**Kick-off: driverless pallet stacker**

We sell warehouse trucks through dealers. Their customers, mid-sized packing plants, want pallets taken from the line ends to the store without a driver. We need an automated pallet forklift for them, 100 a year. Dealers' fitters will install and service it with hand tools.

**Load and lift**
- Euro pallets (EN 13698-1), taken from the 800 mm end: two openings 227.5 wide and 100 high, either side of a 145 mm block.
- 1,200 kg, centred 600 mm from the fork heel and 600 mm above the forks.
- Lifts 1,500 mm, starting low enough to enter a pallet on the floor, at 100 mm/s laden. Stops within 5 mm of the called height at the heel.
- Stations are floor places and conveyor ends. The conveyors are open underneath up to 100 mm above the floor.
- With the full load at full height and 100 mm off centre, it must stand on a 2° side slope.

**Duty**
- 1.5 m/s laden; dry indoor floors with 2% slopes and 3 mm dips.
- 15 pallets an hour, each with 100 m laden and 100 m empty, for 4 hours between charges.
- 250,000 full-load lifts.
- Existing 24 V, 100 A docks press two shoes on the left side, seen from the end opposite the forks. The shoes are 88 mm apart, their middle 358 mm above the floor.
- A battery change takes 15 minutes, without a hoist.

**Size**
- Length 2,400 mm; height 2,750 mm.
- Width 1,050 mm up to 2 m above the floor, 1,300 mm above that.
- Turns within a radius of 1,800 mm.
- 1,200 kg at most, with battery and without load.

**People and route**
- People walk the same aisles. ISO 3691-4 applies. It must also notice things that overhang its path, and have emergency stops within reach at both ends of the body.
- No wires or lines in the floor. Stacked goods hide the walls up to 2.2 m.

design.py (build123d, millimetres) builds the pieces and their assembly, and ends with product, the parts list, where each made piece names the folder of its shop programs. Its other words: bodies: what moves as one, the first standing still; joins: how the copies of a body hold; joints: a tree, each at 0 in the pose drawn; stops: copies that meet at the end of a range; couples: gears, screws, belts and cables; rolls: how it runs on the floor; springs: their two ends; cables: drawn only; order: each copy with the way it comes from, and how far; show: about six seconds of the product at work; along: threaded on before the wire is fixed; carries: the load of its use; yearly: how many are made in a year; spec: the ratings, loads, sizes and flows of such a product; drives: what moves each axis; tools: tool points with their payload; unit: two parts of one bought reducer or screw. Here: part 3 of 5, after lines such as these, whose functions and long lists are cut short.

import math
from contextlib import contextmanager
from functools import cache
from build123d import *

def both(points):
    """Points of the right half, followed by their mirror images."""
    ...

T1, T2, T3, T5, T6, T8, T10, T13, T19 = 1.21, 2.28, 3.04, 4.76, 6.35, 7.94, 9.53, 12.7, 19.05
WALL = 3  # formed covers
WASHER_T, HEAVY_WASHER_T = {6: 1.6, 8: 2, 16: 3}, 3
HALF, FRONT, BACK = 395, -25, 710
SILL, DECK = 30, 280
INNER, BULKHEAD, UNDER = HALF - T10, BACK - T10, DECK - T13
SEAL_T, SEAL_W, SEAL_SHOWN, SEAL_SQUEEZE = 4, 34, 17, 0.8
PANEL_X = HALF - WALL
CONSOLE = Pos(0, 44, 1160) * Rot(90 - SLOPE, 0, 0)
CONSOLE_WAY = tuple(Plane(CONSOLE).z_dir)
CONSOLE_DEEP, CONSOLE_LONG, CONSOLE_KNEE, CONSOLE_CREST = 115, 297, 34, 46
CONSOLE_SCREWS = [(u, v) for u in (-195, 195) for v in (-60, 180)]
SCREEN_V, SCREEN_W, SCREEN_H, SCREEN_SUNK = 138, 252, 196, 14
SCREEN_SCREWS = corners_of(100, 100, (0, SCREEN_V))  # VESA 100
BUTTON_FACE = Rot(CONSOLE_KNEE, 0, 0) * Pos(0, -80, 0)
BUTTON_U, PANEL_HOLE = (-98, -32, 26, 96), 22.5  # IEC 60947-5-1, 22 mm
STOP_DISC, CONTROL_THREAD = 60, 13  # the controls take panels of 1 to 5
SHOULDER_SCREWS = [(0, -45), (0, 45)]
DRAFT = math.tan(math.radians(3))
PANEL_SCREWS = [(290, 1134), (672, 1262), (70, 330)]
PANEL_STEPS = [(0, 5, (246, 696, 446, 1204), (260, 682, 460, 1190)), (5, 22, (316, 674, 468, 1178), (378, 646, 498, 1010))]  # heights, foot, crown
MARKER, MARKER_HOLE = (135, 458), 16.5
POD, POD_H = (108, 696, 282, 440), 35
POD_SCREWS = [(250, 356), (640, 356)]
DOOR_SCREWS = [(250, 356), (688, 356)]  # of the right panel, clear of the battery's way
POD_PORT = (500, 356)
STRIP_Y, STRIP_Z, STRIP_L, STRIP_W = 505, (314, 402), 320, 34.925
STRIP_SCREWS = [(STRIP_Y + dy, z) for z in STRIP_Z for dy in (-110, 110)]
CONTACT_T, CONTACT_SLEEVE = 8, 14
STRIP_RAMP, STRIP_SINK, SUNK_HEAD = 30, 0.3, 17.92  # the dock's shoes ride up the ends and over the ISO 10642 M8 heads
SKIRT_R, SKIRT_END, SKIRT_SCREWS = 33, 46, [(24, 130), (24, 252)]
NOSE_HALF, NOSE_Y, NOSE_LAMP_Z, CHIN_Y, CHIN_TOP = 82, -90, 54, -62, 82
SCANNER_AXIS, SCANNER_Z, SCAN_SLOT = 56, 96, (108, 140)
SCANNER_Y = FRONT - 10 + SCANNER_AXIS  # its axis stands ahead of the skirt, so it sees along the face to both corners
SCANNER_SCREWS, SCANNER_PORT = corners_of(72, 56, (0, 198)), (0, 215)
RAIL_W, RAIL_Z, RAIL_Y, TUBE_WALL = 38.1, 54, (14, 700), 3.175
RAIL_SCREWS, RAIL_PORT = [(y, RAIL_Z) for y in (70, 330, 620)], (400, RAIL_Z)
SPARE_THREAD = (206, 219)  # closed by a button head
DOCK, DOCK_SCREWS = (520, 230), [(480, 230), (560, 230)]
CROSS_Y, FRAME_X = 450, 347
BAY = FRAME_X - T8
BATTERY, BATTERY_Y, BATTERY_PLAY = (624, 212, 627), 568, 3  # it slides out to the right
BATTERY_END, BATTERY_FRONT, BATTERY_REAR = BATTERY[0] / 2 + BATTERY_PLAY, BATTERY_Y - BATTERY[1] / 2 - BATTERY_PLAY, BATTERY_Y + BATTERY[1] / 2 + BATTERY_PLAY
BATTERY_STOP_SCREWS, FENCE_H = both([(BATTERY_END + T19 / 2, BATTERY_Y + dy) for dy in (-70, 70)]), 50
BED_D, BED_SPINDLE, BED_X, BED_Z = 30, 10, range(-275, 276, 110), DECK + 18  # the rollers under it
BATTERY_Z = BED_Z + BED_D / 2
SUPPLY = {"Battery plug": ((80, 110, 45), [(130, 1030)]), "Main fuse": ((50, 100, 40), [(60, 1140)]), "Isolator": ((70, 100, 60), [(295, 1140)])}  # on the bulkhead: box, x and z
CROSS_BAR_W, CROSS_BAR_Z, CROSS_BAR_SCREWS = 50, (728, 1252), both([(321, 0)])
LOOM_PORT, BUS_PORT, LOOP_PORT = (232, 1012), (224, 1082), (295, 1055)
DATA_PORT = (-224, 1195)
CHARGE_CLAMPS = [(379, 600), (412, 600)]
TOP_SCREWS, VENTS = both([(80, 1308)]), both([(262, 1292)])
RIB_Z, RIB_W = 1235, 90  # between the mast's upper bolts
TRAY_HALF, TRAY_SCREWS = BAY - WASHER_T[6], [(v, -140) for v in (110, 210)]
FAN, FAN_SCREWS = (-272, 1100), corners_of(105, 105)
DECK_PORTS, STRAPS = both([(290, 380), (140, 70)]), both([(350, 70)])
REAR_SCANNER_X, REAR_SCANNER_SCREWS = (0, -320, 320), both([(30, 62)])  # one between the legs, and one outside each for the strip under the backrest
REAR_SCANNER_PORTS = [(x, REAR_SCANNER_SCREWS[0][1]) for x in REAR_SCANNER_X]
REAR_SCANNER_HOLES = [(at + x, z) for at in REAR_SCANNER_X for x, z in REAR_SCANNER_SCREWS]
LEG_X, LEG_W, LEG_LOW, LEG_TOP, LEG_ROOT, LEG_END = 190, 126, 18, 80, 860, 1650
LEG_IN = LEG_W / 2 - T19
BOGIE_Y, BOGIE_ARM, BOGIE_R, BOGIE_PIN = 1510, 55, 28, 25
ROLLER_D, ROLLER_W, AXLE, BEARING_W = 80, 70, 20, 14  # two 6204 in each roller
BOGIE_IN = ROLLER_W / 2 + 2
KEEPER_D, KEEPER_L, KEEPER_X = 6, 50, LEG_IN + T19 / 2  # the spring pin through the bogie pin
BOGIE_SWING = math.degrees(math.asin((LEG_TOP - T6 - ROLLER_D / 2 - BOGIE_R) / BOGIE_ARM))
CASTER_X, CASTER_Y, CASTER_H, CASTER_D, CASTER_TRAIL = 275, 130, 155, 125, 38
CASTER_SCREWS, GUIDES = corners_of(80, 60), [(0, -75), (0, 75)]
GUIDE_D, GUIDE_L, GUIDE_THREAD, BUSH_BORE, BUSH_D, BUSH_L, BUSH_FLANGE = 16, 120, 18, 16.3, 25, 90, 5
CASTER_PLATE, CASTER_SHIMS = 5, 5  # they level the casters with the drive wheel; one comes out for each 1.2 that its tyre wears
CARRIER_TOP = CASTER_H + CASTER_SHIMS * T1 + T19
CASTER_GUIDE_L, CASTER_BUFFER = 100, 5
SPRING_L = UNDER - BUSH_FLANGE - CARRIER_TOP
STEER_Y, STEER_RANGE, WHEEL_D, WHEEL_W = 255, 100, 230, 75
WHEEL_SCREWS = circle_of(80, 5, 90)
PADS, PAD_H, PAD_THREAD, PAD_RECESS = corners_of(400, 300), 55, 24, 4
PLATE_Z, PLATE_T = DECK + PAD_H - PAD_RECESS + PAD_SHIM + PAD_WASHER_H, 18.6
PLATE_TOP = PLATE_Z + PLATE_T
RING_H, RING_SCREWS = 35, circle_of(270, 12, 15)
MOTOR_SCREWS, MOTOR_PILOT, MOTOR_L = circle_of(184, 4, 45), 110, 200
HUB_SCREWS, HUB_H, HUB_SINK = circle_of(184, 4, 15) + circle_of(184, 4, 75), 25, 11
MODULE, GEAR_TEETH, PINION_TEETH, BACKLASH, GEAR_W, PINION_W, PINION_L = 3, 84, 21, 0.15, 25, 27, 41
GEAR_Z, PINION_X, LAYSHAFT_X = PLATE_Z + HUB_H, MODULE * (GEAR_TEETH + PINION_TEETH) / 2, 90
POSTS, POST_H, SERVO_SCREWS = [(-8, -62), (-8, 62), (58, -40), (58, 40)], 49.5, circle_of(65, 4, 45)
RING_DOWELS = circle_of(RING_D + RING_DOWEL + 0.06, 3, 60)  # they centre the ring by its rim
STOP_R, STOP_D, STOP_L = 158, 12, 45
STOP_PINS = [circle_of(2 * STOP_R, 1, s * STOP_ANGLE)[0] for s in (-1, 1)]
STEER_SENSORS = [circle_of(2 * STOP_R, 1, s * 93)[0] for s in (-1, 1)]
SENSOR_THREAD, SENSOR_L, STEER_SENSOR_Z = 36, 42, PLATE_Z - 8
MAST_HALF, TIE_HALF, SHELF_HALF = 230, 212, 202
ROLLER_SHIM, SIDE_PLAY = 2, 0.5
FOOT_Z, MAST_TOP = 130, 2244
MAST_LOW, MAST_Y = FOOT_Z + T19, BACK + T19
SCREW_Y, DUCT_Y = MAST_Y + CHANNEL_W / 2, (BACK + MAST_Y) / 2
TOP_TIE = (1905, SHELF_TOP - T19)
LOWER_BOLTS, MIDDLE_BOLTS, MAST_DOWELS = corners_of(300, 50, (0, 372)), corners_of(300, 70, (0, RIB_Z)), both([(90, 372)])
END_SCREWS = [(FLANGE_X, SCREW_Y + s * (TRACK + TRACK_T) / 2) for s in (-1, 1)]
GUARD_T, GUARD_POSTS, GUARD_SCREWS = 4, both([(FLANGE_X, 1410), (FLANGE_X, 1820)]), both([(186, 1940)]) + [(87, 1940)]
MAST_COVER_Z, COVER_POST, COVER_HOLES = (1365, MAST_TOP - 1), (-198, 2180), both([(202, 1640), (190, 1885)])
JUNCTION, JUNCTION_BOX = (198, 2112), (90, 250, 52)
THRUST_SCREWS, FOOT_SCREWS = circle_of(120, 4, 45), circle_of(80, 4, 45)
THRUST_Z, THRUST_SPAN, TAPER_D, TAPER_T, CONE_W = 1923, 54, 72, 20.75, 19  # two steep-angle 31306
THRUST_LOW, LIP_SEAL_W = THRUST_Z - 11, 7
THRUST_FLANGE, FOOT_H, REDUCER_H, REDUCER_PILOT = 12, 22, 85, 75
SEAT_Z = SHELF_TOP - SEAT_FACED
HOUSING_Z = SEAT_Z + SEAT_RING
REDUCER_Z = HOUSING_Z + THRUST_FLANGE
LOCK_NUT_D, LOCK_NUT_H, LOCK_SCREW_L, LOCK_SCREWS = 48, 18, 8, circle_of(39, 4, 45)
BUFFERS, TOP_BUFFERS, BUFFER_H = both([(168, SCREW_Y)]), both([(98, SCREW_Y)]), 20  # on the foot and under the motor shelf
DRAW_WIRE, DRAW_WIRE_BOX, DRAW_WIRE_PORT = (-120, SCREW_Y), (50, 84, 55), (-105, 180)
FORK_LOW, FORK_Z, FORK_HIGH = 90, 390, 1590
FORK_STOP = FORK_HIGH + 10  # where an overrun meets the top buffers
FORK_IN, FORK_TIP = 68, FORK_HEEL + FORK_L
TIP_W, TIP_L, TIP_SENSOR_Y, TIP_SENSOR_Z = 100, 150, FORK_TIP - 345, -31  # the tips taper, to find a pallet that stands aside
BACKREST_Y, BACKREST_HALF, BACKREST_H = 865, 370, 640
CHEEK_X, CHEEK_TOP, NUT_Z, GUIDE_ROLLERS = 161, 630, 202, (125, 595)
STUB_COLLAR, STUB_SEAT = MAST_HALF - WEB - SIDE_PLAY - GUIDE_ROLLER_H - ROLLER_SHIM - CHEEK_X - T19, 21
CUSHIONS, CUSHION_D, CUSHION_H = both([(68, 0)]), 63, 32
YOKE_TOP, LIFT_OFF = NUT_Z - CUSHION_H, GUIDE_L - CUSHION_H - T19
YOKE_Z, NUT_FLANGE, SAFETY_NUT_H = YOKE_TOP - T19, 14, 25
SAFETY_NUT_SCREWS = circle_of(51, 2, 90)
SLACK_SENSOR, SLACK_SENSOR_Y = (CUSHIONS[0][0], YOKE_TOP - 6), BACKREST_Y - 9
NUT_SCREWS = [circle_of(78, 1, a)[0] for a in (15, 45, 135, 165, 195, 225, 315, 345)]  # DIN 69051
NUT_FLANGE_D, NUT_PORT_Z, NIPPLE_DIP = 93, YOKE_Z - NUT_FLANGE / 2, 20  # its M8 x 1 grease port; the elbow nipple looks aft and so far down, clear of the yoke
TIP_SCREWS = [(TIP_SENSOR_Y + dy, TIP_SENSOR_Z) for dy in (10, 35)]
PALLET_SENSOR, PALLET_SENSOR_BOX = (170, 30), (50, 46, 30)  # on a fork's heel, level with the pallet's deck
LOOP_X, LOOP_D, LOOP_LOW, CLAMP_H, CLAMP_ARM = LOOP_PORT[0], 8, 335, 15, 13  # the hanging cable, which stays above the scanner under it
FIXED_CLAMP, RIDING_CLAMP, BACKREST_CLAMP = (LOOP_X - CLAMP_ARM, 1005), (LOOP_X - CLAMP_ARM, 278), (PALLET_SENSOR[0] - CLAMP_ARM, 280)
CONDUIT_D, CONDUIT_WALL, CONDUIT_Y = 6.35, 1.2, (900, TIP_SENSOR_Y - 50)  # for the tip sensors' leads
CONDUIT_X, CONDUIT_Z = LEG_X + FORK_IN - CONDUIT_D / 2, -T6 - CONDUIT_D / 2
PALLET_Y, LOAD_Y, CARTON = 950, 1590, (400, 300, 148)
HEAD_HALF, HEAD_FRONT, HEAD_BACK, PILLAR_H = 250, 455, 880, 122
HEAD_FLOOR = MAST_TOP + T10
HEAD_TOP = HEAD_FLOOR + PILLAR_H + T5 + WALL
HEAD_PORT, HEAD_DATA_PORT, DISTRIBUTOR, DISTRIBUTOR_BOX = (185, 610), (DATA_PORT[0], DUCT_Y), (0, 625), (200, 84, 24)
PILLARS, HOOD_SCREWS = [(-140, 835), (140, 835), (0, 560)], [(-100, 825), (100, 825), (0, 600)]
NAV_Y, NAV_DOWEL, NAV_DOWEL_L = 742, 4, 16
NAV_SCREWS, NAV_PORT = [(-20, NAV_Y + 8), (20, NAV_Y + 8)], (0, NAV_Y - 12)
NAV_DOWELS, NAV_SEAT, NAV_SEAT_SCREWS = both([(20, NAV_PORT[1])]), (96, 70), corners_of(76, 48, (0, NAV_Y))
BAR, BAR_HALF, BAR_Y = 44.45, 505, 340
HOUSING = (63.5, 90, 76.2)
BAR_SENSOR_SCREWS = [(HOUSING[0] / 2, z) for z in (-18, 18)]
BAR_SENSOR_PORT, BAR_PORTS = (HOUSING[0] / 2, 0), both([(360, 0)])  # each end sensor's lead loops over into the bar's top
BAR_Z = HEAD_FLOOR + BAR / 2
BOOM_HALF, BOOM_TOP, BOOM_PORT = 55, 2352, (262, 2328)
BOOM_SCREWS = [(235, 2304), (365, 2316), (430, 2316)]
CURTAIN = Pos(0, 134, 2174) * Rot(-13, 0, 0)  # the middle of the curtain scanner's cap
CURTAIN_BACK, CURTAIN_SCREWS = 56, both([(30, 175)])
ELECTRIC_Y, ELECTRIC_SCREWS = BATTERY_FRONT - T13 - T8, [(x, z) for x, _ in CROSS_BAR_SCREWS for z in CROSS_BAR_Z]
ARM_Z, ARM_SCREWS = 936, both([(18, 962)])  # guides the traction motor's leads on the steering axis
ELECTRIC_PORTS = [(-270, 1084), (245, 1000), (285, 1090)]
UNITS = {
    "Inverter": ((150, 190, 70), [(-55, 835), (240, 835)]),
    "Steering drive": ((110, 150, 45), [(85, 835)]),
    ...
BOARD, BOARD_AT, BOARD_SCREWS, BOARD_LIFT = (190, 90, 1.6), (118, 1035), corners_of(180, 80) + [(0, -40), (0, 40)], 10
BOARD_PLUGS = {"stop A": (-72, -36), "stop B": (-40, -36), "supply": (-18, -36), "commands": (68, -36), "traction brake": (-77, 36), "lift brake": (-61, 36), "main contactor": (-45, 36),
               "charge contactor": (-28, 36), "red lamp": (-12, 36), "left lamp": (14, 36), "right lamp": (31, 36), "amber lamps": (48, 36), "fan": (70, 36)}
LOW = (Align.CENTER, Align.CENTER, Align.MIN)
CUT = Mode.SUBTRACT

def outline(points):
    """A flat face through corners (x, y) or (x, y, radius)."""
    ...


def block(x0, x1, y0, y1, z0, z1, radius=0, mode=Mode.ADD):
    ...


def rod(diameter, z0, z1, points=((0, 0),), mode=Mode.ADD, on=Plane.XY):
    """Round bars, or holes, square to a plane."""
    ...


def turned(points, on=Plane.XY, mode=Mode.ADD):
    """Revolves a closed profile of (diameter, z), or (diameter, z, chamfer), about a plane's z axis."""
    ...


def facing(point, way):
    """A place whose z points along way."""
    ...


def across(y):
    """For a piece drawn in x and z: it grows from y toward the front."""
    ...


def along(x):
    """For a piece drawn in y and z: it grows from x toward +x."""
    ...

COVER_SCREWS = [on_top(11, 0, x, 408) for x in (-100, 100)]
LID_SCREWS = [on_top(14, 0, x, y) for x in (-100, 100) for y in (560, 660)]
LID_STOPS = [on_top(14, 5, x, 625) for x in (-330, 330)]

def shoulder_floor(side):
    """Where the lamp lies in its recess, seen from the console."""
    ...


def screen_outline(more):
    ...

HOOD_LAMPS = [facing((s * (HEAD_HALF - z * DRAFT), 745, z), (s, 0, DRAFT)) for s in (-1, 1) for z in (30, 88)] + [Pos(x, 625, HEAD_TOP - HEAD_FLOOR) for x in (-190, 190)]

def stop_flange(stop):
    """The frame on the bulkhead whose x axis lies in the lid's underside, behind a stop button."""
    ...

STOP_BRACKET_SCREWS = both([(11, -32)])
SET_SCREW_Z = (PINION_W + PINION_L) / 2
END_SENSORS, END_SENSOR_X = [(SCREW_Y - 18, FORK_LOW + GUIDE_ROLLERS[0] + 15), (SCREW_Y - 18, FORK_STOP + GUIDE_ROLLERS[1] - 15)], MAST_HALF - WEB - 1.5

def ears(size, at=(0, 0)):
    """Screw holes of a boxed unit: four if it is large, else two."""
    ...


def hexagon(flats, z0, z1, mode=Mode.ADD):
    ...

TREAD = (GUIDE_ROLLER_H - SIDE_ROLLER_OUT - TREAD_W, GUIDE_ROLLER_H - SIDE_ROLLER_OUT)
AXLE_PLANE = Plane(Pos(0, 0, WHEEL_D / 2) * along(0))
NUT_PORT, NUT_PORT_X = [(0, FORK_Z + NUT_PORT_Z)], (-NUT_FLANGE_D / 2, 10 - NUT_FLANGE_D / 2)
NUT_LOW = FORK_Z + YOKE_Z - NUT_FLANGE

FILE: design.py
def make_navigation_laser():
    with BuildPart() as laser:
        turned([(0, 0), (60, 0), (60, 34, 2), (50, 34), (54, 62), (58, 62), (58, 70, 3), (0, 70)])
        rod(4, 0, 9, [(x, y - NAV_Y) for x, y in NAV_SCREWS], CUT)
        rod(NAV_DOWEL + 0.02, 0, 7, [(x, y - NAV_Y) for x, y in NAV_DOWELS], CUT)
    return laser.part


def make_bar_sensor():
    with BuildPart() as sensor:
        block(11, HOUSING[0] - 11, -30, -5, -32, 32)
        block(11, HOUSING[0] - 11, -42, -30, -19, 19)
        rod(4, 5, 14, BAR_SENSOR_SCREWS, CUT, Plane.XZ)
    return sensor.part


def make_bar_lamp(z):
    with BuildPart() as lens:
        block(12, HOUSING[0] - 12, -48, -30, z - 6, z + 6, 4)
    return lens.part


def make_tip_sensor():
    with BuildPart() as sensor:
        block(-10, 10, TIP_SENSOR_Y, TIP_SENSOR_Y + 50, TIP_SENSOR_Z - 9, TIP_SENSOR_Z + 9, 2)
        rod(4, -10, 10, TIP_SCREWS, CUT, Plane.YZ)
    return sensor.part


def make_dock_sensor():
    with BuildPart() as sensor:
        block(DOCK[0] - 115, DOCK[0] + 55, DOCK[1] - 24, DOCK[1] + 24, 0, 14, 4)
        rod(5, 5, 14, DOCK_SCREWS, CUT)
    return sensor.part


def make_limit_sensor():
    with BuildPart() as sensor:
        turned([(0, 0), (12, 0, 0.5), (12, SENSOR_THREAD), (10, SENSOR_THREAD), (10, SENSOR_L), (0, SENSOR_L)])
    return sensor.part


def make_shoulder_lamp():
    with BuildPart() as lamp:
        block(-24, 24, -68, 68, 0, 11, 4)
        rod(4, 0, 10, SHOULDER_SCREWS, CUT)
    return lamp.part


def make_signal_lamp():
    with BuildPart() as lamp:
        revolve(Plane.XZ * outline([(0, -18), (8, -18), (8, 0), (16, 0), (16, 16, 13), (0, 16)]))
    return lamp.part


def make_panel_nut(d):
    with BuildPart() as nut:
        hexagon(d + 8, 0, 4)
        rod(d, 0, 4, mode=CUT)
    return nut.part

def make_switch_body(collar):
    """A 22 mm control with its contact block; the panel's face is z = 0."""
    with BuildPart() as body:
        turned([(0, -CONTROL_THREAD), (22, -CONTROL_THREAD), (22, 0), (collar, 0), (collar, 2), (29, 2), (29, 10, 1.5), (0, 10)])
        block(-7, 7, -8, 8, -45, -CONTROL_THREAD)
    return body.part


def make_stop_head():
    with BuildPart() as head:
        revolve(Plane.XZ * outline([(0, 10), (9, 10), (9, 20), (20, 20, 1.5), (20, 39, 10), (0, 39)]))
    return head.part


def make_button_cap():
    with BuildPart() as cap:
        turned([(0, 10), (24, 10), (24, 15, 1.5), (0, 15)])
    return cap.part


def make_switch_key():
    with BuildPart() as key:
        rod(19, 10, 12)
        extrude(Plane.YZ * outline(both([(4, 12), (4, 22), (12, 22, 4), (12, 42, 7)])), 1, both=True)
    return key.part


def make_touchscreen():
    face = -SCREEN_SUNK - WALL - 2.5
    with BuildPart() as case:
        extrude(Pos(0, 0, face) * screen_outline(18), -14)
        extrude(Pos(0, 0, -CONSOLE_DEEP) * screen_outline(-2), CONSOLE_DEEP + face)
        rod(4, -CONSOLE_DEEP, 10 - CONSOLE_DEEP, SCREEN_SCREWS, CUT)
    return case.part


def make_screen_glass():
    with BuildPart() as glass:
        extrude(Pos(0, 0, -SCREEN_SUNK - WALL - 2.5) * screen_outline(5), 2)
    return glass.part


def make_safety_edge():
    """Its rail lies on x = 0."""
    with BuildPart() as edge:
        extrude(across(RAIL_Y[1]) * outline([(0, -15), (30, -13, 12), (30, 13, 12), (0, 15)]), RAIL_Y[1] - RAIL_Y[0] + 5)
        rod(6, 0, 15, [(y, 0) for y, z in RAIL_SCREWS], CUT, Plane.YZ)
    return edge.part


def make_grommet(hole, length):
    with BuildPart() as bush:
        turned([(hole - 3, -length), (hole + 0.4, -length, 0.5), (hole + 0.4, 0), (hole + 4, 0), (hole + 4, 1.5, 0.5), (hole - 3, 1.5, 1)])
    return bush.part


def make_cable_clamp(d):
    with BuildPart() as clamp:
        block(-7, CLAMP_ARM + 9, -8, 8, 0, CLAMP_H + 7, 3)
        rod(d, -8, 8, [(CLAMP_ARM, CLAMP_H)], CUT, Plane.XZ)
        rod(5.5, 0, CLAMP_H + 7, mode=CUT)
    return clamp.part


def make_cable_lug():
    with BuildPart() as lug:
        block(-9, 22, -8, 8, 0, 2.5, 4)
        rod(12, 16, 38, [(0, 6)], on=Plane.YZ)
        rod(8.4, 0, 2.5, mode=CUT)
    return lug.part


def make_earthing_strap():
    with BuildPart() as strap:
        block(-12.5, 12.5, 0.5 - STRAPS[0][1], 14, 0, 3, 4)
        rod(6.6, 0, 3, mode=CUT)
    return strap.part


def make_rail_plug():  # its gripping ribs are left out
    with BuildPart() as plug:
        block(-RAIL_W / 2, RAIL_W / 2, -RAIL_W / 2, RAIL_W / 2, 0, 5, 3)
        block(TUBE_WALL - RAIL_W / 2, RAIL_W / 2 - TUBE_WALL, TUBE_WALL - RAIL_W / 2, RAIL_W / 2 - TUBE_WALL, -14, 0, 1)
    return plug.part


# ---------------------------------------------------------------- the load


def make_pallet():
    """EN 13698-1."""
    with BuildPart() as pallet:
        for x, wide in ((-350, 100), (0, 145), (350, 100)):
            block(x - wide / 2, x + wide / 2, 0, 1200, 0, 22)
            with Locations((x, 600, 22)), GridLocations(0, 527.5, 1, 3):
                Box(wide, 145, 78, align=LOW)
        with Locations((0, 600, 100)), GridLocations(0, 527.5, 1, 3):
            Box(800, 145, 22, align=LOW)
        for x, wide in ((-327.5, 145), (-164, 100), (0, 145), (164, 100), (327.5, 145)):
            block(x - wide / 2, x + wide / 2, 0, 1200, 122, 144)
    return pallet.part


def make_cartons(across_count, along_count):
    """A layer of cartons, pushed together."""
    wide, long, high = CARTON
    carton = Solid.make_box(wide, long, high, Plane((-wide / 2, -long / 2, 0)))
    with BuildPart() as layer:
        with GridLocations(wide, long, across_count, along_count):
            add(carton.chamfer(4, None, carton.edges()))
    return layer.part


# ---------------------------------------------------------------- where each copy goes, and in what order

UP, DOWN, FORE, AFT, LEFT, RIGHT = (0, 0, 1), (0, 0, -1), (0, -1, 0), (0, 1, 0), (-1, 0, 0), (1, 0, 0)
SIDES = {"left": -1, "right": 1}
FLIP = Rot(180, 0, 0)
PLACES, BODIES, JOINS, JOINTS, STOPS, SPRINGS, FASTENERS = {}, {"chassis": []}, [], [], [], [], {}
BENCHES = [[]]  # the steps of the whole, then those of the groups being built aside


def last(piece, back=0):
    return f"{piece}-{len(PLACES[piece]) - back}"


def new_copy(piece, place, body):
    PLACES.setdefault(piece, []).append(place)
    BODIES.setdefault(body, []).append(last(piece))
    return last(piece)


def step(copies, way, travel):
    BENCHES[-1].append({"put": copies, "from": list(way), "travel": travel} if BENCHES[-1] else {"put": copies})


def put(piece, places, way=None, travel=60, on="chassis", **joins):
    """Fits copies, which come from way or along their own z. joins: the copy that each is welded, pressed or glued to."""
    ways = {}
    for place in places if isinstance(places, list) else [places]:
        copy = new_copy(piece, place, on)
        ways.setdefault(way or tuple(round(v, 4) + 0.0 for v in Plane(place).z_dir), []).append(copy)
        JOINS.extend([copy, other, kind] for kind, others in joins.items() for other in ([others] if isinstance(others, str) else others))
    for direction, copies in ways.items():
        step(copies, direction, travel)


def put_unit(parts, place, way=None, travel=60):
    """Fits a bought unit. parts: the body that carries each of its pieces."""
    step([new_copy(piece, place, body) for piece, body in parts.items()], way or tuple(Plane(place).z_dir), travel)


def screws(d, length, places, on="chassis", button=False, room=3):
    """Screws and nuts go in with medium thread locker, except those that touch plastics."""
    piece = f"{'Button screw' if button else 'Screw'} M{d}x{length}"
    FASTENERS[piece] = {"bought": f"{'ISO7380' if button else 'ISO4762'} M{d}x{length}"}
    put(piece, places, travel=length + room, on=on)


def cover_screws(length, places):
    """Button heads on large washers, for plastics."""
    put("Washer M6", places, travel=10)
    screws(6, length, [place * Pos(0, 0, WASHER_T[6]) for place in places], button=True)


def post_screws(places, button=False):
    """Their heavy washers bridge the hole round a post's tip."""
    put("Heavy washer M6", places, travel=10)
    screws(6, 16, [place * Pos(0, 0, HEAVY_WASHER_T) for place in places], button=button)


def grommets(hole, length, places, wall):
    piece = f"Grommet {hole}x{length}"
    FASTENERS[piece] = {"bought": f"push-in cable grommet {hole} x {length}", "material": "rubber", "finish": "black rubber"}
    put(piece, places, travel=length + 10, press=wall)


def clinch_nuts(d, places, sheet):
    FASTENERS[f"Clinch nut M{d}"] = {"bought": f"CLINCH M{d}"}
    put(f"Clinch nut M{d}", places, travel=8, press=sheet)


@contextmanager
def aside(name, way, travel):
    BENCHES.append([])
    yield
    BENCHES[0].append({"group": name, "steps": BENCHES.pop()})
    step(["@" + name], way, travel)


def over(base, points, z=0):
    return [base * Pos(x, y, z) for x, y in points]


def under(base, points, z=0):
    return [place * FLIP for place in over(base, points, z)]


def sideways(side, x, points):
    """Places at x on one side, given in y and z, that look outward."""
    return [Pos(side * x, y, z) * Rot(0, 0, 90 - 90 * side) * along(0) for y, z in points]


def joint(name, on, place, kind="hinge", **words):
    """A joint on a place's z axis, which moves the body of its name."""
    JOINTS.append({"name": name, "type": kind, "on": on, "moves": name, "at": list(place.position), "axis": [round(v, 6) + 0.0 for v in Plane(place).z_dir], **words})


def signal_lamps(piece, places, wall=WALL):
    put(piece, places, travel=25)
    put("Lamp nut", [place * Pos(0, 0, -wall) * FLIP for place in places], travel=18)


def control(body, head, place, wall=WALL):
    put_unit({body: "chassis", head: "chassis"}, place)
    put("Control nut", place * Pos(0, 0, -wall) * FLIP, travel=49 - wall)


def limit_sensors(places, reach, on="chassis"):
    """Each is screwed in until its face lies reach behind the plate's outside, and locked."""
    put("Limit sensor", places, on=on)
    put("Sensor nut", [place * Pos(0, 0, reach) for place in places], travel=35, on=on)


def weld_chassis():
    put("Deck", Pos(0, 0, UNDER))
    put("Cross plate", across(CROSS_Y + T10), DOWN, 260, weld="Deck-1")
    put("Scanner plate", across(SCANNER_Y + T10), DOWN, 260, weld="Deck-1")
    put("Drive pad", over(Pos(0, STEER_Y), PADS, DECK), weld="Deck-1")
    put("Battery fence", [across(BATTERY_FRONT), across(BATTERY_REAR + T8)], UP, weld="Deck-1")
    put("Bulkhead", across(BACK), AFT, weld="Deck-1")
    put("Left frame", along(-FRAME_X), LEFT, weld=["Deck-1", "Bulkhead-1"])
    put("Bulkhead rib", Pos(0, 0, RIB_Z - T13 / 2), FORE, weld=["Bulkhead-1", "Left frame-1"])
    put("Cross bar", [across(BATTERY_REAR + T13) * Pos(0, CROSS_BAR_Z[0]), *[across(BATTERY_FRONT) * Pos(0, z) for z in CROSS_BAR_Z]], RIGHT, weld="Left frame-1")
    put("Cross bar", Pos(0, BULKHEAD - CROSS_BAR_W / 2, BATTERY_Z + BATTERY[2] + BATTERY_PLAY), RIGHT, weld=["Left frame-1", "Bulkhead-1"])
    put("Right frame", along(BAY), RIGHT, weld=["Deck-1", "Bulkhead-1", "Bulkhead rib-1", "Cross bar-1", "Cross bar-2", "Cross bar-3", "Cross bar-4"])
    for s in SIDES.values():
        put("Side plate", along(s * (HALF - T10 / 2) - T10 / 2), (s, 0, 0), weld=["Deck-1", "Bulkhead-1", "Cross plate-1"])
        put("Leg bar", [along(s * LEG_X + x) for x in (-LEG_W / 2, LEG_IN)], DOWN, 260, weld=["Deck-1", "Bulkhead-1", "Cross plate-1"])
        bars = [last("Leg bar", 1), last("Leg bar")]
        for x, bar in zip((-LEG_W / 2, LEG_IN), bars):
            put("Leg cheek", along(s * LEG_X + x), AFT, weld=bar)
        cheeks = [last("Leg cheek", 1), last("Leg cheek")]
        for z in (LEG_TOP - T6 - T10, LEG_LOW + 4):
            put("Leg flange", Pos(s * LEG_X, 0, z), DOWN, weld=bars + cheeks)
        put("Leg nose", Pos(s * LEG_X, 0) * across(LEG_END), AFT, weld=cheeks)
        put("Leg top", Pos(s * LEG_X, 0, LEG_TOP - T6), weld=bars + cheeks)


def fit_bogie(side, s):
    bogie, pivot = f"{side} bogie", Pos(s * LEG_X, BOGIE_Y, ROLLER_D / 2) * along(0)
    joint(bogie, "chassis", pivot, range=[-BOGIE_SWING, BOGIE_SWING], holds_by="load")  # the floor sets it
    with aside(bogie, DOWN, 100):
        put("Bogie plate", pivot * Pos(0, 0, -BOGIE_IN - T6), on=bogie)
        for end, y in (("front", -BOGIE_ARM), ("rear", BOGIE_ARM)):
            roller, axle = f"{side} {end} roller", pivot * Pos(y, 0)
            bearing = {"Roller bearing inner": bogie, "Roller bearing outer": roller}
            joint(roller, bogie, axle)
            put("Roller axle", axle, on=bogie, press=last("Bogie plate"))
            put("Shim ring", axle * Pos(0, 0, -BOGIE_IN), travel=90, on=bogie)
            with aside(roller, RIGHT, 90):  # the bearings are pressed in by their outer rings
                put("Load roller", axle, on=roller)
                put_unit(bearing, axle * Pos(0, 0, -ROLLER_W / 2), LEFT)
                put("Bearing spacer", axle * Pos(0, 0, BEARING_W - ROLLER_W / 2), travel=90, on=bogie)
                put_unit(bearing, axle * Pos(0, 0, ROLLER_W / 2 - BEARING_W))
                JOINS.extend([last("Load roller"), last("Roller bearing outer", k), "press"] for k in (0, 1))
            put("Shim ring", axle * Pos(0, 0, ROLLER_W / 2), on=bogie)
        put("Bogie plate", pivot * Pos(0, 0, BOGIE_IN), on=bogie)  # the leg's cheek keeps it on
    put("Bogie pin", sideways(s, LEG_X, [(BOGIE_Y, ROLLER_D / 2)]), travel=140)
    put("Spring pin", Pos(s * (LEG_X + KEEPER_X), BOGIE_Y, LEG_LOW + 1), travel=70, press=last("Bogie pin"))
    STOPS.extend({"joint": bogie, "at": k * BOGIE_SWING, "between": [last("Bogie plate"), f"Leg top-{len(PLACES['Bogie pin'])}"]} for k in (-1, 1))


def fit_caster(side, s):
    carrier, fork, wheel = (f"{side} caster {word}" for word in ("carrier", "fork", "wheel"))
    base, rise = Pos(s * CASTER_X, CASTER_Y), DECK - BUSH_L - CASTER_BUFFER - CARRIER_TOP
    joint(carrier, "chassis", base * Pos(0, 0, CASTER_H), "slide", range=[0, rise])
    joint(fork, carrier, base * Pos(0, 0, CASTER_H - 15))
    joint(wheel, fork, base * Pos(0, CASTER_TRAIL, CASTER_D / 2) * along(0))
    put("Guide bush", over(base, GUIDES, DECK), DOWN, 260, press="Deck-1")
    for seat in over(base, GUIDES, CARRIER_TOP):
        put("Caster spring", seat, DOWN, 260)
        SPRINGS.append({"copy": last("Caster spring"), "from": [carrier, list(seat.position)], "to": ["chassis", list((seat * Pos(0, 0, SPRING_L)).position)]})
    with aside(carrier, DOWN, 180):
        put("Caster carrier", base * Pos(0, 0, CARRIER_TOP - T19), on=carrier)
        for k in reversed(range(CASTER_SHIMS)):
            put("Caster shim", base * Pos(0, 0, CASTER_H + k * T1), DOWN, on=carrier)
        put_unit({"Caster plate": carrier, "Caster fork": fork, "Caster wheel": wheel}, base * Pos(0, 0, CASTER_H), DOWN)
        screws(8, 30, under(base, CASTER_SCREWS, CASTER_H - CASTER_PLATE), carrier)
        put("Caster buffer", over(base, GUIDES, CARRIER_TOP), on=carrier)
    put("Caster guide screw", over(base, GUIDES, CARRIER_TOP), travel=140, on=carrier)
    STOPS.extend({"joint": carrier, "at": at, "between": [last(piece), last("Guide bush")]} for at, piece in ((0, "Caster guide screw"), (rise, "Caster buffer")))


def fit_low_sensors():
    put_unit({"Front scanner": "chassis", "Front scanner optics": "chassis"}, Pos(0, SCANNER_Y, SCANNER_Z), FORE, 100)
    screws(5, 16, under(across(SCANNER_Y + T10), SCANNER_SCREWS))
    grommets(24, 9, under(across(SCANNER_Y + T10), [SCANNER_PORT]), "Scanner plate-1")
    grommets(24, 9, over(across(BULKHEAD), [*REAR_SCANNER_PORTS, DRAW_WIRE_PORT, DATA_PORT]), "Bulkhead-1")
    grommets(40, 14, over(Pos(), DECK_PORTS, DECK), "Deck-1")
    put("Earthing strap", over(across(CROSS_Y), STRAPS))
    cover_screws(16, over(across(CROSS_Y), STRAPS, 3))
    put("Rear scanner", [Pos(x, BACK) for x in REAR_SCANNER_X], AFT)
    screws(5, 16, over(across(BULKHEAD), REAR_SCANNER_HOLES))
    grommets(11, 9, over(along(-INNER), [DOCK]), "Side plate-1")
    grommets(50, 9, sideways(-1, FRAME_X, [POD_PORT]), "Left frame-1")
    put("Dock sensor", along(-HALF - 14), LEFT)
    screws(5, 16, over(along(-INNER), DOCK_SCREWS))
    for s in SIDES.values():
        rail = Pos(s * (HALF + RAIL_W / 2), 0, RAIL_Z) * Rot(0, 90 - 90 * s, 0)
        put("Rail sleeve", sideways(s, HALF, RAIL_SCREWS))
        put("Bumper rail", rail, (s, 0, 0))
        put("Rail plug", [rail * across(RAIL_Y[0]), rail * across(RAIL_Y[1]) * FLIP], press=last("Bumper rail"))
        put("Safety edge", rail * Pos(RAIL_W / 2, 0), (s, 0, 0))
        screws(6, 60, sideways(-s, -INNER, RAIL_SCREWS))
        grommets(11, 47, sideways(-s, -INNER, [RAIL_PORT]), "Side plate-1" if s < 0 else "Side plate-2")
        screws(10, 16, sideways(s, HALF, [SPARE_THREAD]), button=True)


def motor(case, rotor):
    return {"Motor stator": case, "Motor brake": case, "Motor encoder": case, "Motor rotor": rotor, "Brake disc": rotor}


def fit_drive():
    base = Pos(0, STEER_Y)
    axle, flange = base * Location(AXLE_PLANE), base * Pos(0, 0, GEAR_Z + GEAR_W)
    joint("steering", "chassis", base * Pos(0, 0, PLATE_Z - RING_H / 2), range=[-STEER_RANGE, STEER_RANGE])
    joint("traction", "steering", axle)
    joint("layshaft", "steering", base * Pos(LAYSHAFT_X, 0, 240))
    joint("traction rotor", "steering", flange)
    put("Pad shim", over(base, PADS, DECK + PAD_H - PAD_RECESS))
    for piece in ("Conical seat", "Spherical washer"):
        put(piece, over(base, PADS, PLATE_Z))
    with aside("drive", UP, 1400):
        put("Drive plate", base * Pos(0, 0, PLATE_Z))
        put("Stop pin", over(base, STOP_PINS, PLATE_TOP - STOP_L), press="Drive plate-1")
        put("Ring dowel", over(base, RING_DOWELS, PLATE_Z - 8), press="Drive plate-1")
        put("Bridge post", over(base, both([(PINION_X + x, y) for x, y in POSTS]), PLATE_TOP), press="Drive plate-1")
        limit_sensors(over(base, STEER_SENSORS, STEER_SENSOR_Z), PLATE_TOP - STEER_SENSOR_Z)
        put_unit({"Slewing ring outer": "chassis", "Slewing ring inner": "steering"}, base * Pos(0, 0, PLATE_Z - RING_H), DOWN)
        screws(10, 40, under(base, RING_SCREWS, PLATE_Z - RING_H + 11))
        put_unit({"Gearbox case": "steering", "Gearbox input": "traction rotor", "Gearbox layshaft": "layshaft", "Gearbox output": "traction"}, base, DOWN, 100)
        put("Steering hub", base * Pos(0, 0, PLATE_Z), on="steering")
        screws(10, 65, over(base, HUB_SCREWS, GEAR_Z - HUB_SINK), "steering")
        put("Steering gear", base * Pos(0, 0, GEAR_Z), on="steering")
        put_unit(motor("steering", "traction rotor"), flange)
        screws(10, 55, over(flange, MOTOR_SCREWS, 12), "steering")
        put_unit({"Drive wheel": "traction", "Drive tyre": "traction"}, axle, LEFT, 220)
        screws(10, 30, under(axle, WHEEL_SCREWS, -8), "traction")
    screws(12, 40, over(base, PADS, PLATE_TOP))
    STOPS.extend({"joint": "steering", "at": s * STEER_RANGE, "between": ["Gearbox case-1", f"Stop pin-{k}"]} for k, s in ((1, -1), (2, 1)))
    for turn, case, shaft, pinion, seat, grub in ((0, "Steering motor", "Steering shaft", "Steering pinion", 10, 10), (180, "Steering encoder", "Encoder shaft", "Encoder pinion", 4.5, 12)):
        body, axis, bridge = pinion.lower(), base * Rot(0, 0, turn) * Pos(PINION_X, 0), PLATE_TOP + POST_H
        joint(body, "chassis", axis * Pos(0, 0, bridge + T10))
        with aside(body, UP, 1000):
            put("Pinion bridge", axis * Pos(0, 0, bridge))
            put_unit({case: "chassis", shaft: body}, axis * Pos(0, 0, bridge + T10))
            screws(6, 20, under(axis, SERVO_SCREWS, bridge))
            put(pinion, axis * Pos(0, 0, GEAR_Z - 1), DOWN, on=body)
            put(f"Set screw M6x{grub}", axis * Pos(0, 0, GEAR_Z - 1 + SET_SCREW_Z) * across(-seat - grub), travel=25, on=body)
        post_screws(over(axis, POSTS, bridge + T10))


def roller_stubs(s):
    return sideways(s, CHEEK_X + T19, [(SCREW_Y, FORK_Z + z) for z in GUIDE_ROLLERS])


def weld_carriage(base):
    put("Backrest", base * across(BACKREST_Y + T19), on="carriage")
    put("Nut shelf", base * Pos(0, 0, NUT_Z), FORE, on="carriage", weld="Backrest-1")
    put("Nut gusset", [base * along(x - T10 / 2) for x, y in TOP_BUFFERS], FORE, 140, on="carriage", weld=["Backrest-1", "Nut shelf-1"])
    for s in SIDES.values():
        put("Cheek", base * along(s * (CHEEK_X + T19 / 2) - T19 / 2), FORE, 140, on="carriage", weld=["Backrest-1", "Nut shelf-1"])
        put("Fork bar", [base * along(s * LEG_X + x) for x in (-FORK_IN - T19, FORK_IN)], AFT, on="carriage", weld="Backrest-1")
        put("Fork top", base * Pos(s * LEG_X, 0, -T6), travel=300, on="carriage", weld=[last("Fork bar", 1), last("Fork bar"), "Backrest-1"])
        put("Fork nose", base * Pos(s * LEG_X, 0, -T6 - T10), DOWN, on="carriage", weld=[last("Fork bar", 1), last("Fork bar"), last("Fork top")])
        put("Fork conduit", base * across(CONDUIT_Y[1]) * Pos(s * CONDUIT_X, CONDUIT_Z), DOWN, on="carriage", weld=last("Fork top"))
        put("Roller stub", roller_stubs(s), on="carriage", weld=last("Cheek"))


def fit_carriage(base):
    for side, s in SIDES.items():
        for level, stub in zip(("lower", "upper"), roller_stubs(s)):
            roller = f"{side} {level} guide roller"
            joint(roller, "carriage", stub * Pos(0, 0, STUB_COLLAR + ROLLER_SHIM + sum(TREAD) / 2))
            put("Roller shim", stub * Pos(0, 0, STUB_COLLAR), on="carriage")  # chosen from the measured mast, before the roller is pressed on
            put_unit({"Guide roller hub": "carriage", "Guide roller": roller}, stub * Pos(0, 0, STUB_COLLAR + ROLLER_SHIM))
        put("Tip sensor", base * Pos(s * (LEG_X + FORK_IN - 10), 0), DOWN, on="carriage")
        screws(4, 30, [base * place for place in sideways(s, LEG_X + FORK_IN + T19, TIP_SCREWS)], "carriage", button=True)
    JOINS.extend([f"Guide roller hub-{k}", f"Roller stub-{k}", "press"] for k in range(1, 5))
    boxed_unit("Pallet sensor", under(base * across(BACKREST_Y + T19), [PALLET_SENSOR]), PALLET_SENSOR_BOX, "carriage")
    cable_clamp(base * across(BACKREST_Y) * Pos(*RIDING_CLAMP), "carriage")
    cable_clamp(base * across(BACKREST_Y + T19) * Pos(*BACKREST_CLAMP) * FLIP, "carriage")
    put("Wire anchor", under(base, [DRAW_WIRE], NUT_Z), travel=15, on="carriage")
    limit_sensors(under(base * across(SLACK_SENSOR_Y), [SLACK_SENSOR]), BACKREST_Y + T19 - SLACK_SENSOR_Y, "carriage")


def cable_clamp(place, on="chassis", piece="Cable clamp"):
    put(piece, place, on=on)
    screws(5, 30, place * Pos(0, 0, CLAMP_H + 7), on)


def boxed_unit(piece, places, size, on="chassis"):
    put(piece, places, on=on)
    screws(5, 10, [ear for place in places for ear in over(place, ears(size), 3)], on)


def fit_mast():
    axis = Pos(0, SCREW_Y)
    reducer = axis * Pos(0, 0, REDUCER_Z)
    lower, upper = axis * Pos(0, 0, THRUST_Z + TAPER_T) * FLIP, axis * Pos(0, 0, THRUST_Z + THRUST_SPAN - TAPER_T)
    tracks, taper = ["Left front track-1", "Right front track-1"], {"Thrust bearing cup": "chassis", "Thrust bearing cone": "lift screw"}
    joint("lift", "chassis", axis * Pos(0, 0, FORK_Z + YOKE_Z), "slide", range=[FORK_LOW - FORK_Z, FORK_STOP - FORK_Z])
    joint("carriage", "lift", axis * Pos(0, 0, FORK_Z + NUT_Z), "slide", range=[0, LIFT_OFF], holds_by="load")  # only an obstacle under the forks lifts it
    STOPS.extend({"joint": name, "at": at, "between": pair} for name, at, pair in (
        ("lift", FORK_LOW - FORK_Z, ["Cheek-2", "Buffer-3"]), ("lift", FORK_STOP - FORK_Z, ["Nut gusset-1", "Buffer-1"]),
        ("carriage", 0, ["Nut shelf-1", "Nut cushion-1"]), ("carriage", LIFT_OFF, ["Nut shelf-1", "Guide screw-1"])))
    joint("lift screw", "chassis", upper)
    joint("lift rotor", "chassis", reducer * Pos(0, 0, REDUCER_H))
    with aside("mast", AFT, 1000):
        put("Lower tie", across(MAST_Y))
        for side, s in SIDES.items():
            upright, (front, rear) = f"{side.title()} upright", [Pos(s * MAST_HALF, y) for _, y in END_SCREWS]
            with aside(f"{side} rail", AFT, 60):
                put(upright, axis * Pos(s * MAST_HALF, 0))
                put(f"{side.title()} front track", front, (-s, 0, 0), weld=[last(upright), "Lower tie-1"])
                put("Rear track", rear * Rot(0, 0, 90 - 90 * s), (-s, 0, 0), weld=last(upright))
        put("Middle tie", across(MAST_Y), weld=tracks)
        with aside("shelf bracket", FORE, 160):  # welded first, and faced in the mill's vise
            put("Top tie", across(MAST_Y), weld=tracks)
            put("Motor shelf", Pos(0, 0, TOP_TIE[1]), weld=["Top tie-1", *tracks])
            put("Shelf gusset", [along(-64 - T10), along(64)], AFT, 140, weld=["Top tie-1", "Motor shelf-1"])
        put("Buffer", under(Pos(), TOP_BUFFERS, TOP_TIE[1]))
        with aside("carriage", DOWN, 950):
            weld_carriage(Pos(0, 0, FORK_Z))
            fit_carriage(Pos(0, 0, FORK_Z))
        limit_sensors(sideways(1, END_SENSOR_X, END_SENSORS), MAST_HALF - END_SENSOR_X)
        put("Seat ring", axis * Pos(0, 0, SEAT_Z), travel=280)
        put("Thrust housing", axis * Pos(0, 0, HOUSING_Z), travel=340)
        put_unit(taper, lower)
        put("Lip seal", axis * Pos(0, 0, THRUST_LOW), DOWN, press="Thrust housing-1")
        put("Grease nipple", facing((0, SCREW_Y + 45, THRUST_Z + THRUST_SPAN / 2), AFT))
        with aside("ball screw", DOWN, 1950):
            put_unit({"Ball screw": "lift screw", "Ball nut": "lift", "Safety nut": "lift"}, axis)
            screws(5, 30, under(axis, SAFETY_NUT_SCREWS, NUT_LOW - SAFETY_NUT_H), "lift")
            put("Elbow grease nipple", axis * sideways(-1, NUT_FLANGE_D / 2, NUT_PORT)[0] * Rot(0, 0, 180 + NIPPLE_DIP), on="lift")
            put("Nut yoke", axis * Pos(0, 0, FORK_Z + YOKE_Z), travel=1520, on="lift")
            screws(8, 30, under(axis, NUT_SCREWS, FORK_Z + YOKE_Z - NUT_FLANGE), "lift")
            put_unit({"Foot bearing inner": "lift screw", "Foot bearing outer": "chassis"}, axis * Pos(0, 0, MAST_LOW + FOOT_H - 16), DOWN)
            JOINS.append(["Foot bearing inner-1", "Ball screw-1", "press"])  # by its inner ring, with the screw's top end on the anvil
            put("Nut cushion", over(axis, CUSHIONS, FORK_Z + YOKE_TOP), on="lift")
        put("Guide screw", over(axis, CUSHIONS, FORK_Z + YOKE_TOP), travel=80, on="lift")
        put("Preload spacer", axis * Pos(0, 0, THRUST_Z + CONE_W), travel=320, on="lift screw")
        put_unit(taper, upper, travel=300)
        JOINS.extend([f"Thrust bearing cup-{k}", "Thrust housing-1", "press"] for k in (1, 2))
        put("Lock nut", upper * Pos(0, 0, TAPER_T), travel=300, on="lift screw")
        put("Set screw M4x8", over(upper, LOCK_SCREWS, TAPER_T + LOCK_NUT_H), on="lift screw")  # tightened from above, before the gearbox covers them
        put_unit({"Lift reducer": "chassis", "Oil plug": "chassis", "Reducer carrier": "lift screw", "Reducer sun": "lift rotor"}, reducer, travel=260)
        screws(8, 45, under(axis, THRUST_SCREWS, TOP_TIE[1]), room=80)
        put_unit(motor("chassis", "lift rotor"), reducer * Pos(0, 0, REDUCER_H), travel=220)
        screws(10, 25, over(reducer, MOTOR_SCREWS, REDUCER_H + 12))
        with aside("mast foot", DOWN, 80):
            put("Mast foot", Pos(0, 0, FOOT_Z))
            put("Foot housing", axis * Pos(0, 0, MAST_LOW))
            screws(6, 35, over(axis, FOOT_SCREWS, MAST_LOW + FOOT_H))
            put("Buffer", over(Pos(), BUFFERS, MAST_LOW))
            boxed_unit("Height encoder", over(Pos(), [DRAW_WIRE], MAST_LOW), DRAW_WIRE_BOX)
        screws(6, 30, under(Pos(), both(END_SCREWS), FOOT_Z))
    put("Mast dowel", under(across(BULKHEAD), MAST_DOWELS), FORE, 35, press="Lower tie-1")
    for bolts, room in ((LOWER_BOLTS, 720), (MIDDLE_BOLTS, 140)):
        put("Washer M16", over(across(BULKHEAD), bolts), travel=room)
        screws(16, 30, over(across(BULKHEAD), bolts, WASHER_T[16]), room=room)
    put("Guard spacer", over(across(MAST_Y), GUARD_POSTS + [COVER_POST]))
    with aside("mast cover", FORE, 60):
        put("Mast cover", Pos())
        clinch_nuts(5, under(across(BACK), ears(JUNCTION_BOX, JUNCTION)), "Mast cover-1")
    put("Mast guard", across(BACK - T2))
    cover_screws(35, over(across(BACK - T2), GUARD_POSTS, GUARD_T))
    cover_screws(20, over(across(BACK - T2), GUARD_SCREWS, GUARD_T))
    cover_screws(30, over(across(BACK - T2), [COVER_POST]))
    boxed_unit("Junction box", over(across(BACK - T2), [JUNCTION]), JUNCTION_BOX)

def fit_head():
    floor = Pos(0, 0, HEAD_FLOOR)
    ends = {s: Pos(s * BAR_HALF, BAR_Y, BAR_Z) * Rot(0, 90 - 90 * s, 0) for s in SIDES.values()}
    with aside("head", UP, 280):
        put("Head plate", Pos(0, 0, MAST_TOP))
        put("Sensor bar", Pos(0, BAR_Y, BAR_Z), weld="Head plate-1")
        for s in SIDES.values():
            put("Boom cheek", along(s * (BOOM_HALF + T5 / 2) - T5 / 2), (s, 0, 0), BAR_HALF, weld="Head plate-1")
        put("Boom floor", CURTAIN * Pos(0, 0, CURTAIN_BACK), DOWN, weld=["Boom cheek-1", "Boom cheek-2"])
        put("Boom cover", Pos(), UP, 120, weld=["Boom cheek-1", "Boom cheek-2"])
        for s, end in ends.items():
            put("Sensor housing", end, (s, 0, 0), weld="Sensor bar-1")
            put("Sensor seat", end * across(T3 - 5), AFT, weld=last("Sensor housing"))
        put("Head pillar", over(floor, PILLARS), press="Head plate-1")
        boxed_unit("Head distributor", over(floor, [DISTRIBUTOR]), DISTRIBUTOR_BOX)
        screws(6, 12, [place for s in SIDES.values() for place in sideways(s, BOOM_HALF + T5, BOOM_SCREWS)], button=True)
        grommets(24, 9, over(floor, [HEAD_PORT, HEAD_DATA_PORT]), "Head plate-1")
        grommets(24, 9, facing((0, BAR_Y + BAR / 2, BAR_Z), AFT), "Sensor bar-1")
        grommets(11, 3, over(Pos(0, BAR_Y, BAR_Z), BAR_PORTS, BAR / 2), "Sensor bar-1")
        grommets(24, 9, sideways(-1, BOOM_HALF + T5, [BOOM_PORT]), "Boom cheek-1")
        put_unit({"Curtain scanner": "chassis", "Curtain optics": "chassis", "Curtain lamp": "chassis"}, CURTAIN, DOWN)
        screws(6, 10, under(CURTAIN, CURTAIN_SCREWS, CURTAIN_BACK - 4))
        for k, end in enumerate(ends.values(), 1):
            grommets(11, 3, under(end * across(T3 - 5), [BAR_SENSOR_PORT]), f"Sensor seat-{k}")
            put_unit({"Bar sensor": "chassis", "Upper bar lamp": "chassis", "Lower bar lamp": "chassis"}, end, FORE)
            screws(4, 10, under(end * across(T3 - 5), BAR_SENSOR_SCREWS))
    screws(6, 20, over(floor, both(END_SCREWS)))
    seat = floor * Pos(0, 0, PILLAR_H + T5)
    put("Laser plate", floor * Pos(0, 0, PILLAR_H))
    post_screws(over(seat, PILLARS), button=True)
    with aside("laser", UP, 60):
        put("Laser seat", seat)
        put("Laser dowel", over(seat, NAV_DOWELS[:1], -4.5), press="Laser seat-1")
        put("Diamond pin", over(seat, NAV_DOWELS[1:], T6 / 2), press="Laser seat-1")
        put("Navigation laser", seat * Pos(0, NAV_Y, T6))
        screws(4, 12, under(seat, NAV_SCREWS))
    screws(5, 12, over(seat, NAV_SEAT_SCREWS, T6))
    with aside("hood", (0, DRAFT, 1), 220):
        put("Head hood", floor)
        signal_lamps("Green lamp", [floor * place for place in HOOD_LAMPS])
    cover_screws(12, over(Pos(), HOOD_SCREWS, HEAD_TOP))


def battery_stop(side):
    put("Battery stop", Pos(0, 0, DECK) * along(side * (BATTERY_END + T19 / 2) - T19 / 2), UP)
    screws(8, 60, over(Pos(), [at for at in BATTERY_STOP_SCREWS if at[0] * side > 0], DECK + FENCE_H))


def fit_battery_bay():
    fan = across(BULKHEAD) * Pos(*FAN)
    grommets(56, 9, over(across(BULKHEAD), [LOOM_PORT]), "Bulkhead-1")
    grommets(40, 9, over(across(BULKHEAD), [BUS_PORT, LOOP_PORT]), "Bulkhead-1")
    for piece, (size, spots) in SUPPLY.items():
        boxed_unit(piece, over(across(BULKHEAD), spots), size)
    for k, place in enumerate(over(across(BATTERY_Y), [(x, BED_Z) for x in BED_X]), 1):
        joint(f"battery roller {k}", "chassis", place)
        put_unit({"Bed spindle": "chassis", "Bed roller": f"battery roller {k}"}, place, UP)
        JOINS.extend([last("Bed spindle"), f"Battery fence-{n}", "rests"] for n in (1, 2))
    battery_stop(-1)
    for place in over(along(-BAY), CHARGE_CLAMPS):
        cable_clamp(place, piece="Power cable clamp")
    cable_clamp(across(BACK) * Pos(*FIXED_CLAMP) * FLIP)
    joint("fan", "chassis", fan)
    put_unit({"Fan frame": "chassis", "Fan rotor": "fan"}, fan)
    put("Fan guard", fan * Pos(0, 0, 25))
    screws(4, 35, over(fan, FAN_SCREWS, 26.6))


def beside_tray(x):
    return [CONSOLE * place for s in SIDES.values() for place in sideways(s, x, TRAY_SCREWS)]


def fit_electrics():
    face = across(ELECTRIC_Y)
    with aside("electrical plate", FORE, 500):
        put("Electrical plate", across(ELECTRIC_Y + T8))
        put("Cable arm", Pos(), FORE)
        screws(5, 12, over(face, ARM_SCREWS, T5))
        grommets(40, 9, Pos(0, STEER_Y, ARM_Z + T5), "Cable arm-1")
        grommets(56, 9, over(face, ELECTRIC_PORTS), "Electrical plate-1")
        for piece, (size, spots) in UNITS.items():
            boxed_unit(piece, over(face, spots), size)
        board = face * Pos(*BOARD_AT, BOARD_LIFT)
        put("Board standoff", over(board, BOARD_SCREWS, -BOARD_LIFT))
        put("Output board", board, travel=100)
        screws(3, 6, over(board, BOARD_SCREWS, BOARD[2]))
    screws(6, 16, over(face, ELECTRIC_SCREWS))
    put_unit({"Battery tray": "chassis", "Battery cells": "chassis"}, Pos(0, BATTERY_Y, BATTERY_Z), RIGHT, 760)
    battery_stop(1)
    for flange in map(stop_flange, LID_STOPS):
        put("Stop bracket", flange)
        screws(6, 12, over(flange, STOP_BRACKET_SCREWS, T5))
    with aside("top bracket", UP, 100):
        put("Top bracket", Pos())
        clinch_nuts(6, [place * Pos(0, 0, -WALL - T3) * FLIP for place in COVER_SCREWS + LID_SCREWS], "Top bracket-1")
    screws(6, 12, over(across(BULKHEAD), TOP_SCREWS, T3))
    with aside("screen", CONSOLE_WAY, 120):
        put("Console tray", CONSOLE)
        clinch_nuts(5, under(CONSOLE, CONSOLE_SCREWS, -CONSOLE_DEEP - T3), "Console tray-1")
        clinch_nuts(6, beside_tray(T3 - TRAY_HALF), "Console tray-1")
        put_unit({"Touchscreen": "chassis", "Screen glass": "chassis"}, CONSOLE)
        JOINS.append(["Screen glass-1", "Touchscreen-1", "glue"])
        screws(4, 10, under(CONSOLE, SCREEN_SCREWS, -CONSOLE_DEEP - T3))
    put("Washer M6", beside_tray(TRAY_HALF), CONSOLE_WAY)  # packing, chosen to suit the welded frames
    screws(6, 16, beside_tray(FRAME_X))
    with aside("console", CONSOLE_WAY, 130):
        put("Console", CONSOLE)
        for u, pair in zip(BUTTON_U, (("Key switch", "Key"), ("Start button", "Start cap"), ("Reset button", "Reset cap"), ("Stop button", "Stop head"))):
            control(*pair, CONSOLE * BUTTON_FACE * Pos(u, 0))
    screws(5, 10, over(CONSOLE, CONSOLE_SCREWS, WALL - CONSOLE_DEEP))


def fit_covers():
    with aside("skirt", FORE, 140):
        put("Skirt", Pos())
        put("Lower nose", Pos(), FORE, weld="Skirt-1")
        put("Nose cap", Pos(0, 0, CHIN_TOP), FORE, weld=["Lower nose-1", "Skirt-1"])
        put("Nose lip", Pos(), FORE, weld=["Nose cap-1", "Skirt-1"])
        put("Upper nose", Pos(), FORE, weld="Skirt-1")
        put("Nose cap", Pos(0, 0, DECK - T3), weld=["Upper nose-1", "Skirt-1"])
        clinch_nuts(6, [place for s in SIDES.values() for place in sideways(s, T3 - INNER, SKIRT_SCREWS)], "Skirt-1")
        signal_lamps("Red lamp", over(across(CHIN_Y), [(0, NOSE_LAMP_Z)]), T3)
    screws(6, 20, [place for s in SIDES.values() for place in sideways(s, HALF, SKIRT_SCREWS)], button=True)
    with aside("front cover", CONSOLE_WAY, 400):
        put("Front cover", Pos())
        put("Cover bracket", Pos(), AFT, glue="Front cover-1")
        for side, s in SIDES.items():
            lamp = CONSOLE * shoulder_floor(s)
            put(f"{side.title()} shoulder insert", Pos(), tuple(-v for v in CONSOLE_WAY), glue="Front cover-1")
            put("Shoulder lamp", lamp, CONSOLE_WAY)
            screws(4, 12, under(lamp, SHOULDER_SCREWS, -WALL))
    for place in LID_STOPS:
        control("Stop button", "Stop head", place * Pos(0, 0, -WALL), T5)
    put("Lid", Pos(), (0, -0.05, 1), 120)
    cover_screws(12, COVER_SCREWS + LID_SCREWS)
    for side, s in SIDES.items():
        raised, *level = PANEL_SCREWS + (DOOR_SCREWS if s > 0 else [])
        put("Panel standoff", sideways(s, FRAME_X, level))
        put("Long panel standoff", sideways(s, FRAME_X, [raised]))
        with aside(f"{side} panel", (s, 0, 0), 60):
            put(f"{side.title()} panel", along(s * PANEL_X))
            put("Seam seal", along(s * (PANEL_X - SEAL_T / 2) - SEAL_T / 2), (-s, 0, 0), glue=f"{side.title()} panel-1")
            signal_lamps("Amber lamp", sideways(s, HALF, [MARKER]))
        cover_screws(12, sideways(s, HALF, level) + sideways(s, HALF + PANEL_STEPS[0][1], [raised]))
    pod = along(-HALF - POD_H)
    grommets(50, 9, sideways(-1, HALF, [POD_PORT]), "Left panel-1")
    put("Pod standoff", sideways(-1, FRAME_X, POD_SCREWS), travel=70)
    with aside("charge pod", LEFT, 60):
        put("Charge pod", along(-HALF))
        put("Contact plate", pod * Pos(0, 0, -CONTACT_T), LEFT)
        put("Contact sleeve", over(pod, STRIP_SCREWS, -CONTACT_T), LEFT)
        put("Contact strip", under(pod, [(STRIP_Y, z) for z in STRIP_Z], -CONTACT_T))
        put("Sunk screw M8x35", under(pod, STRIP_SCREWS, STRIP_SINK - CONTACT_T - T8))
        put("Washer M8", over(pod, STRIP_SCREWS, WALL))
        put("Cable lug", over(pod, STRIP_SCREWS[::2], WALL + WASHER_T[8]))
        put("Nut", over(pod, STRIP_SCREWS[::2], WALL + WASHER_T[8] + 2.5) + over(pod, STRIP_SCREWS[1::2], WALL + WASHER_T[8]))
    cover_screws(20, under(pod, POD_SCREWS, -CONTACT_T))


def load_pallet():
    put("Pallet", Pos(0, PALLET_Y, FORK_Z - 100), UP, 800, on="carriage", rests=["Fork top-1", "Fork top-2"])
    below = "Pallet-1"
    for k in range(4):
        put("Carton layer", Pos(0, LOAD_Y, FORK_Z + 44 + k * CARTON[2]), travel=700, on="carriage", rests=below)
        below = last("Carton layer")
    put("Carton pair", Pos(CARTON[0] / 2, LOAD_Y + CARTON[1], FORK_Z + 44 + 4 * CARTON[2]), on="carriage", rests=below)


weld_chassis()
fit_low_sensors()
for hand in SIDES.items():
    fit_bogie(*hand)
    fit_caster(*hand)
fit_battery_bay()
fit_mast()
fit_drive()
fit_electrics()
fit_covers()
fit_head()
load_pallet()


# ---------------------------------------------------------------- cables
# Their keyed plugs, and the ties that bundle them, are left out

CABLES = []
PLUS, MINUS, PHASES, SIGNAL, BUS = "red rubber", "black rubber", "orange rubber", "grey rubber", "green rubber"
TRUNK = 15
SAFETY_PLUGS = ["minus mirror", "plus mirror", "contactor mirror", "height encoder", "left scanner", "left edge", "left steering limit", "right steering limit", "steering encoder", "supply", "traction torque off", "traction speed",
                "steering torque off", "stop A", "stop B", "front scanner", "lift torque off", "lift speed", "lower limit", "rear scanner", "right scanner", "right edge", "carriage", "mast"]


def cable(d, finish, *corners):
    """Straight runs between corners, bent at a little over three diameters. A corner is x, y, z, and its body if that moves."""
    spots, bodies = [Vector(*tuple(c)[:3]) for c in corners], [(*c, "chassis")[3] for c in corners]
    ways = [(b - a).normalized() for a, b in zip(spots, spots[1:])]
    legs = [0, *[3.05 * d * math.tan(math.radians(a.get_angle(b)) / 2) for a, b in zip(ways, ways[1:])], 0]
    through = []
    for k, way in enumerate(ways):
        start, end = spots[k] + way * legs[k], spots[k + 1] - way * legs[k + 1]
        through += [[bodies[k], list(start), list(way)]] * (k == 0 or legs[k] > 0.1) + [[bodies[k + 1], list(end), list(way)]]
    CABLES.append({"d": d, "finish": finish, "through": through})


def socket(piece, row, dx, out, copy=0):
    """The last two corners of a lead that comes in from y = out to a unit's upper (1) or lower (-1) socket."""
    (wide, high, deep), spots = UNITS[piece]
    x, z = spots[copy][0] + dx, spots[copy][1] + row * (high / 2 - 25)
    return [(x, out, z), (x, ELECTRIC_Y - deep, z)]


def supply_socket(piece, row, dx, out):
    (wide, high, deep), ((x, z),) = SUPPLY[piece]
    return [(x + dx, y, z + row * (high / 2 - 25)) for y in (out, BULKHEAD - deep)]


def safety_plug(name, out):
    return socket("Safety controller", -1, 8.5 * (SAFETY_PLUGS.index(name) - (len(SAFETY_PLUGS) - 1) / 2), out)


def board_plug(name, out, dx=0):
    x, z = BOARD_AT[0] + BOARD_PLUGS[name][0] + dx, BOARD_AT[1] + BOARD_PLUGS[name][1]
    return [(x, out, z), (x, ELECTRIC_Y - BOARD_LIFT - BOARD[2] - 10, z)]


def link(d, finish, first, second):
    cable(d, finish, *first[::-1], *second)


def spot(place, x=0, y=0, z=0):
    return tuple((place * Pos(x, y, z)).position)
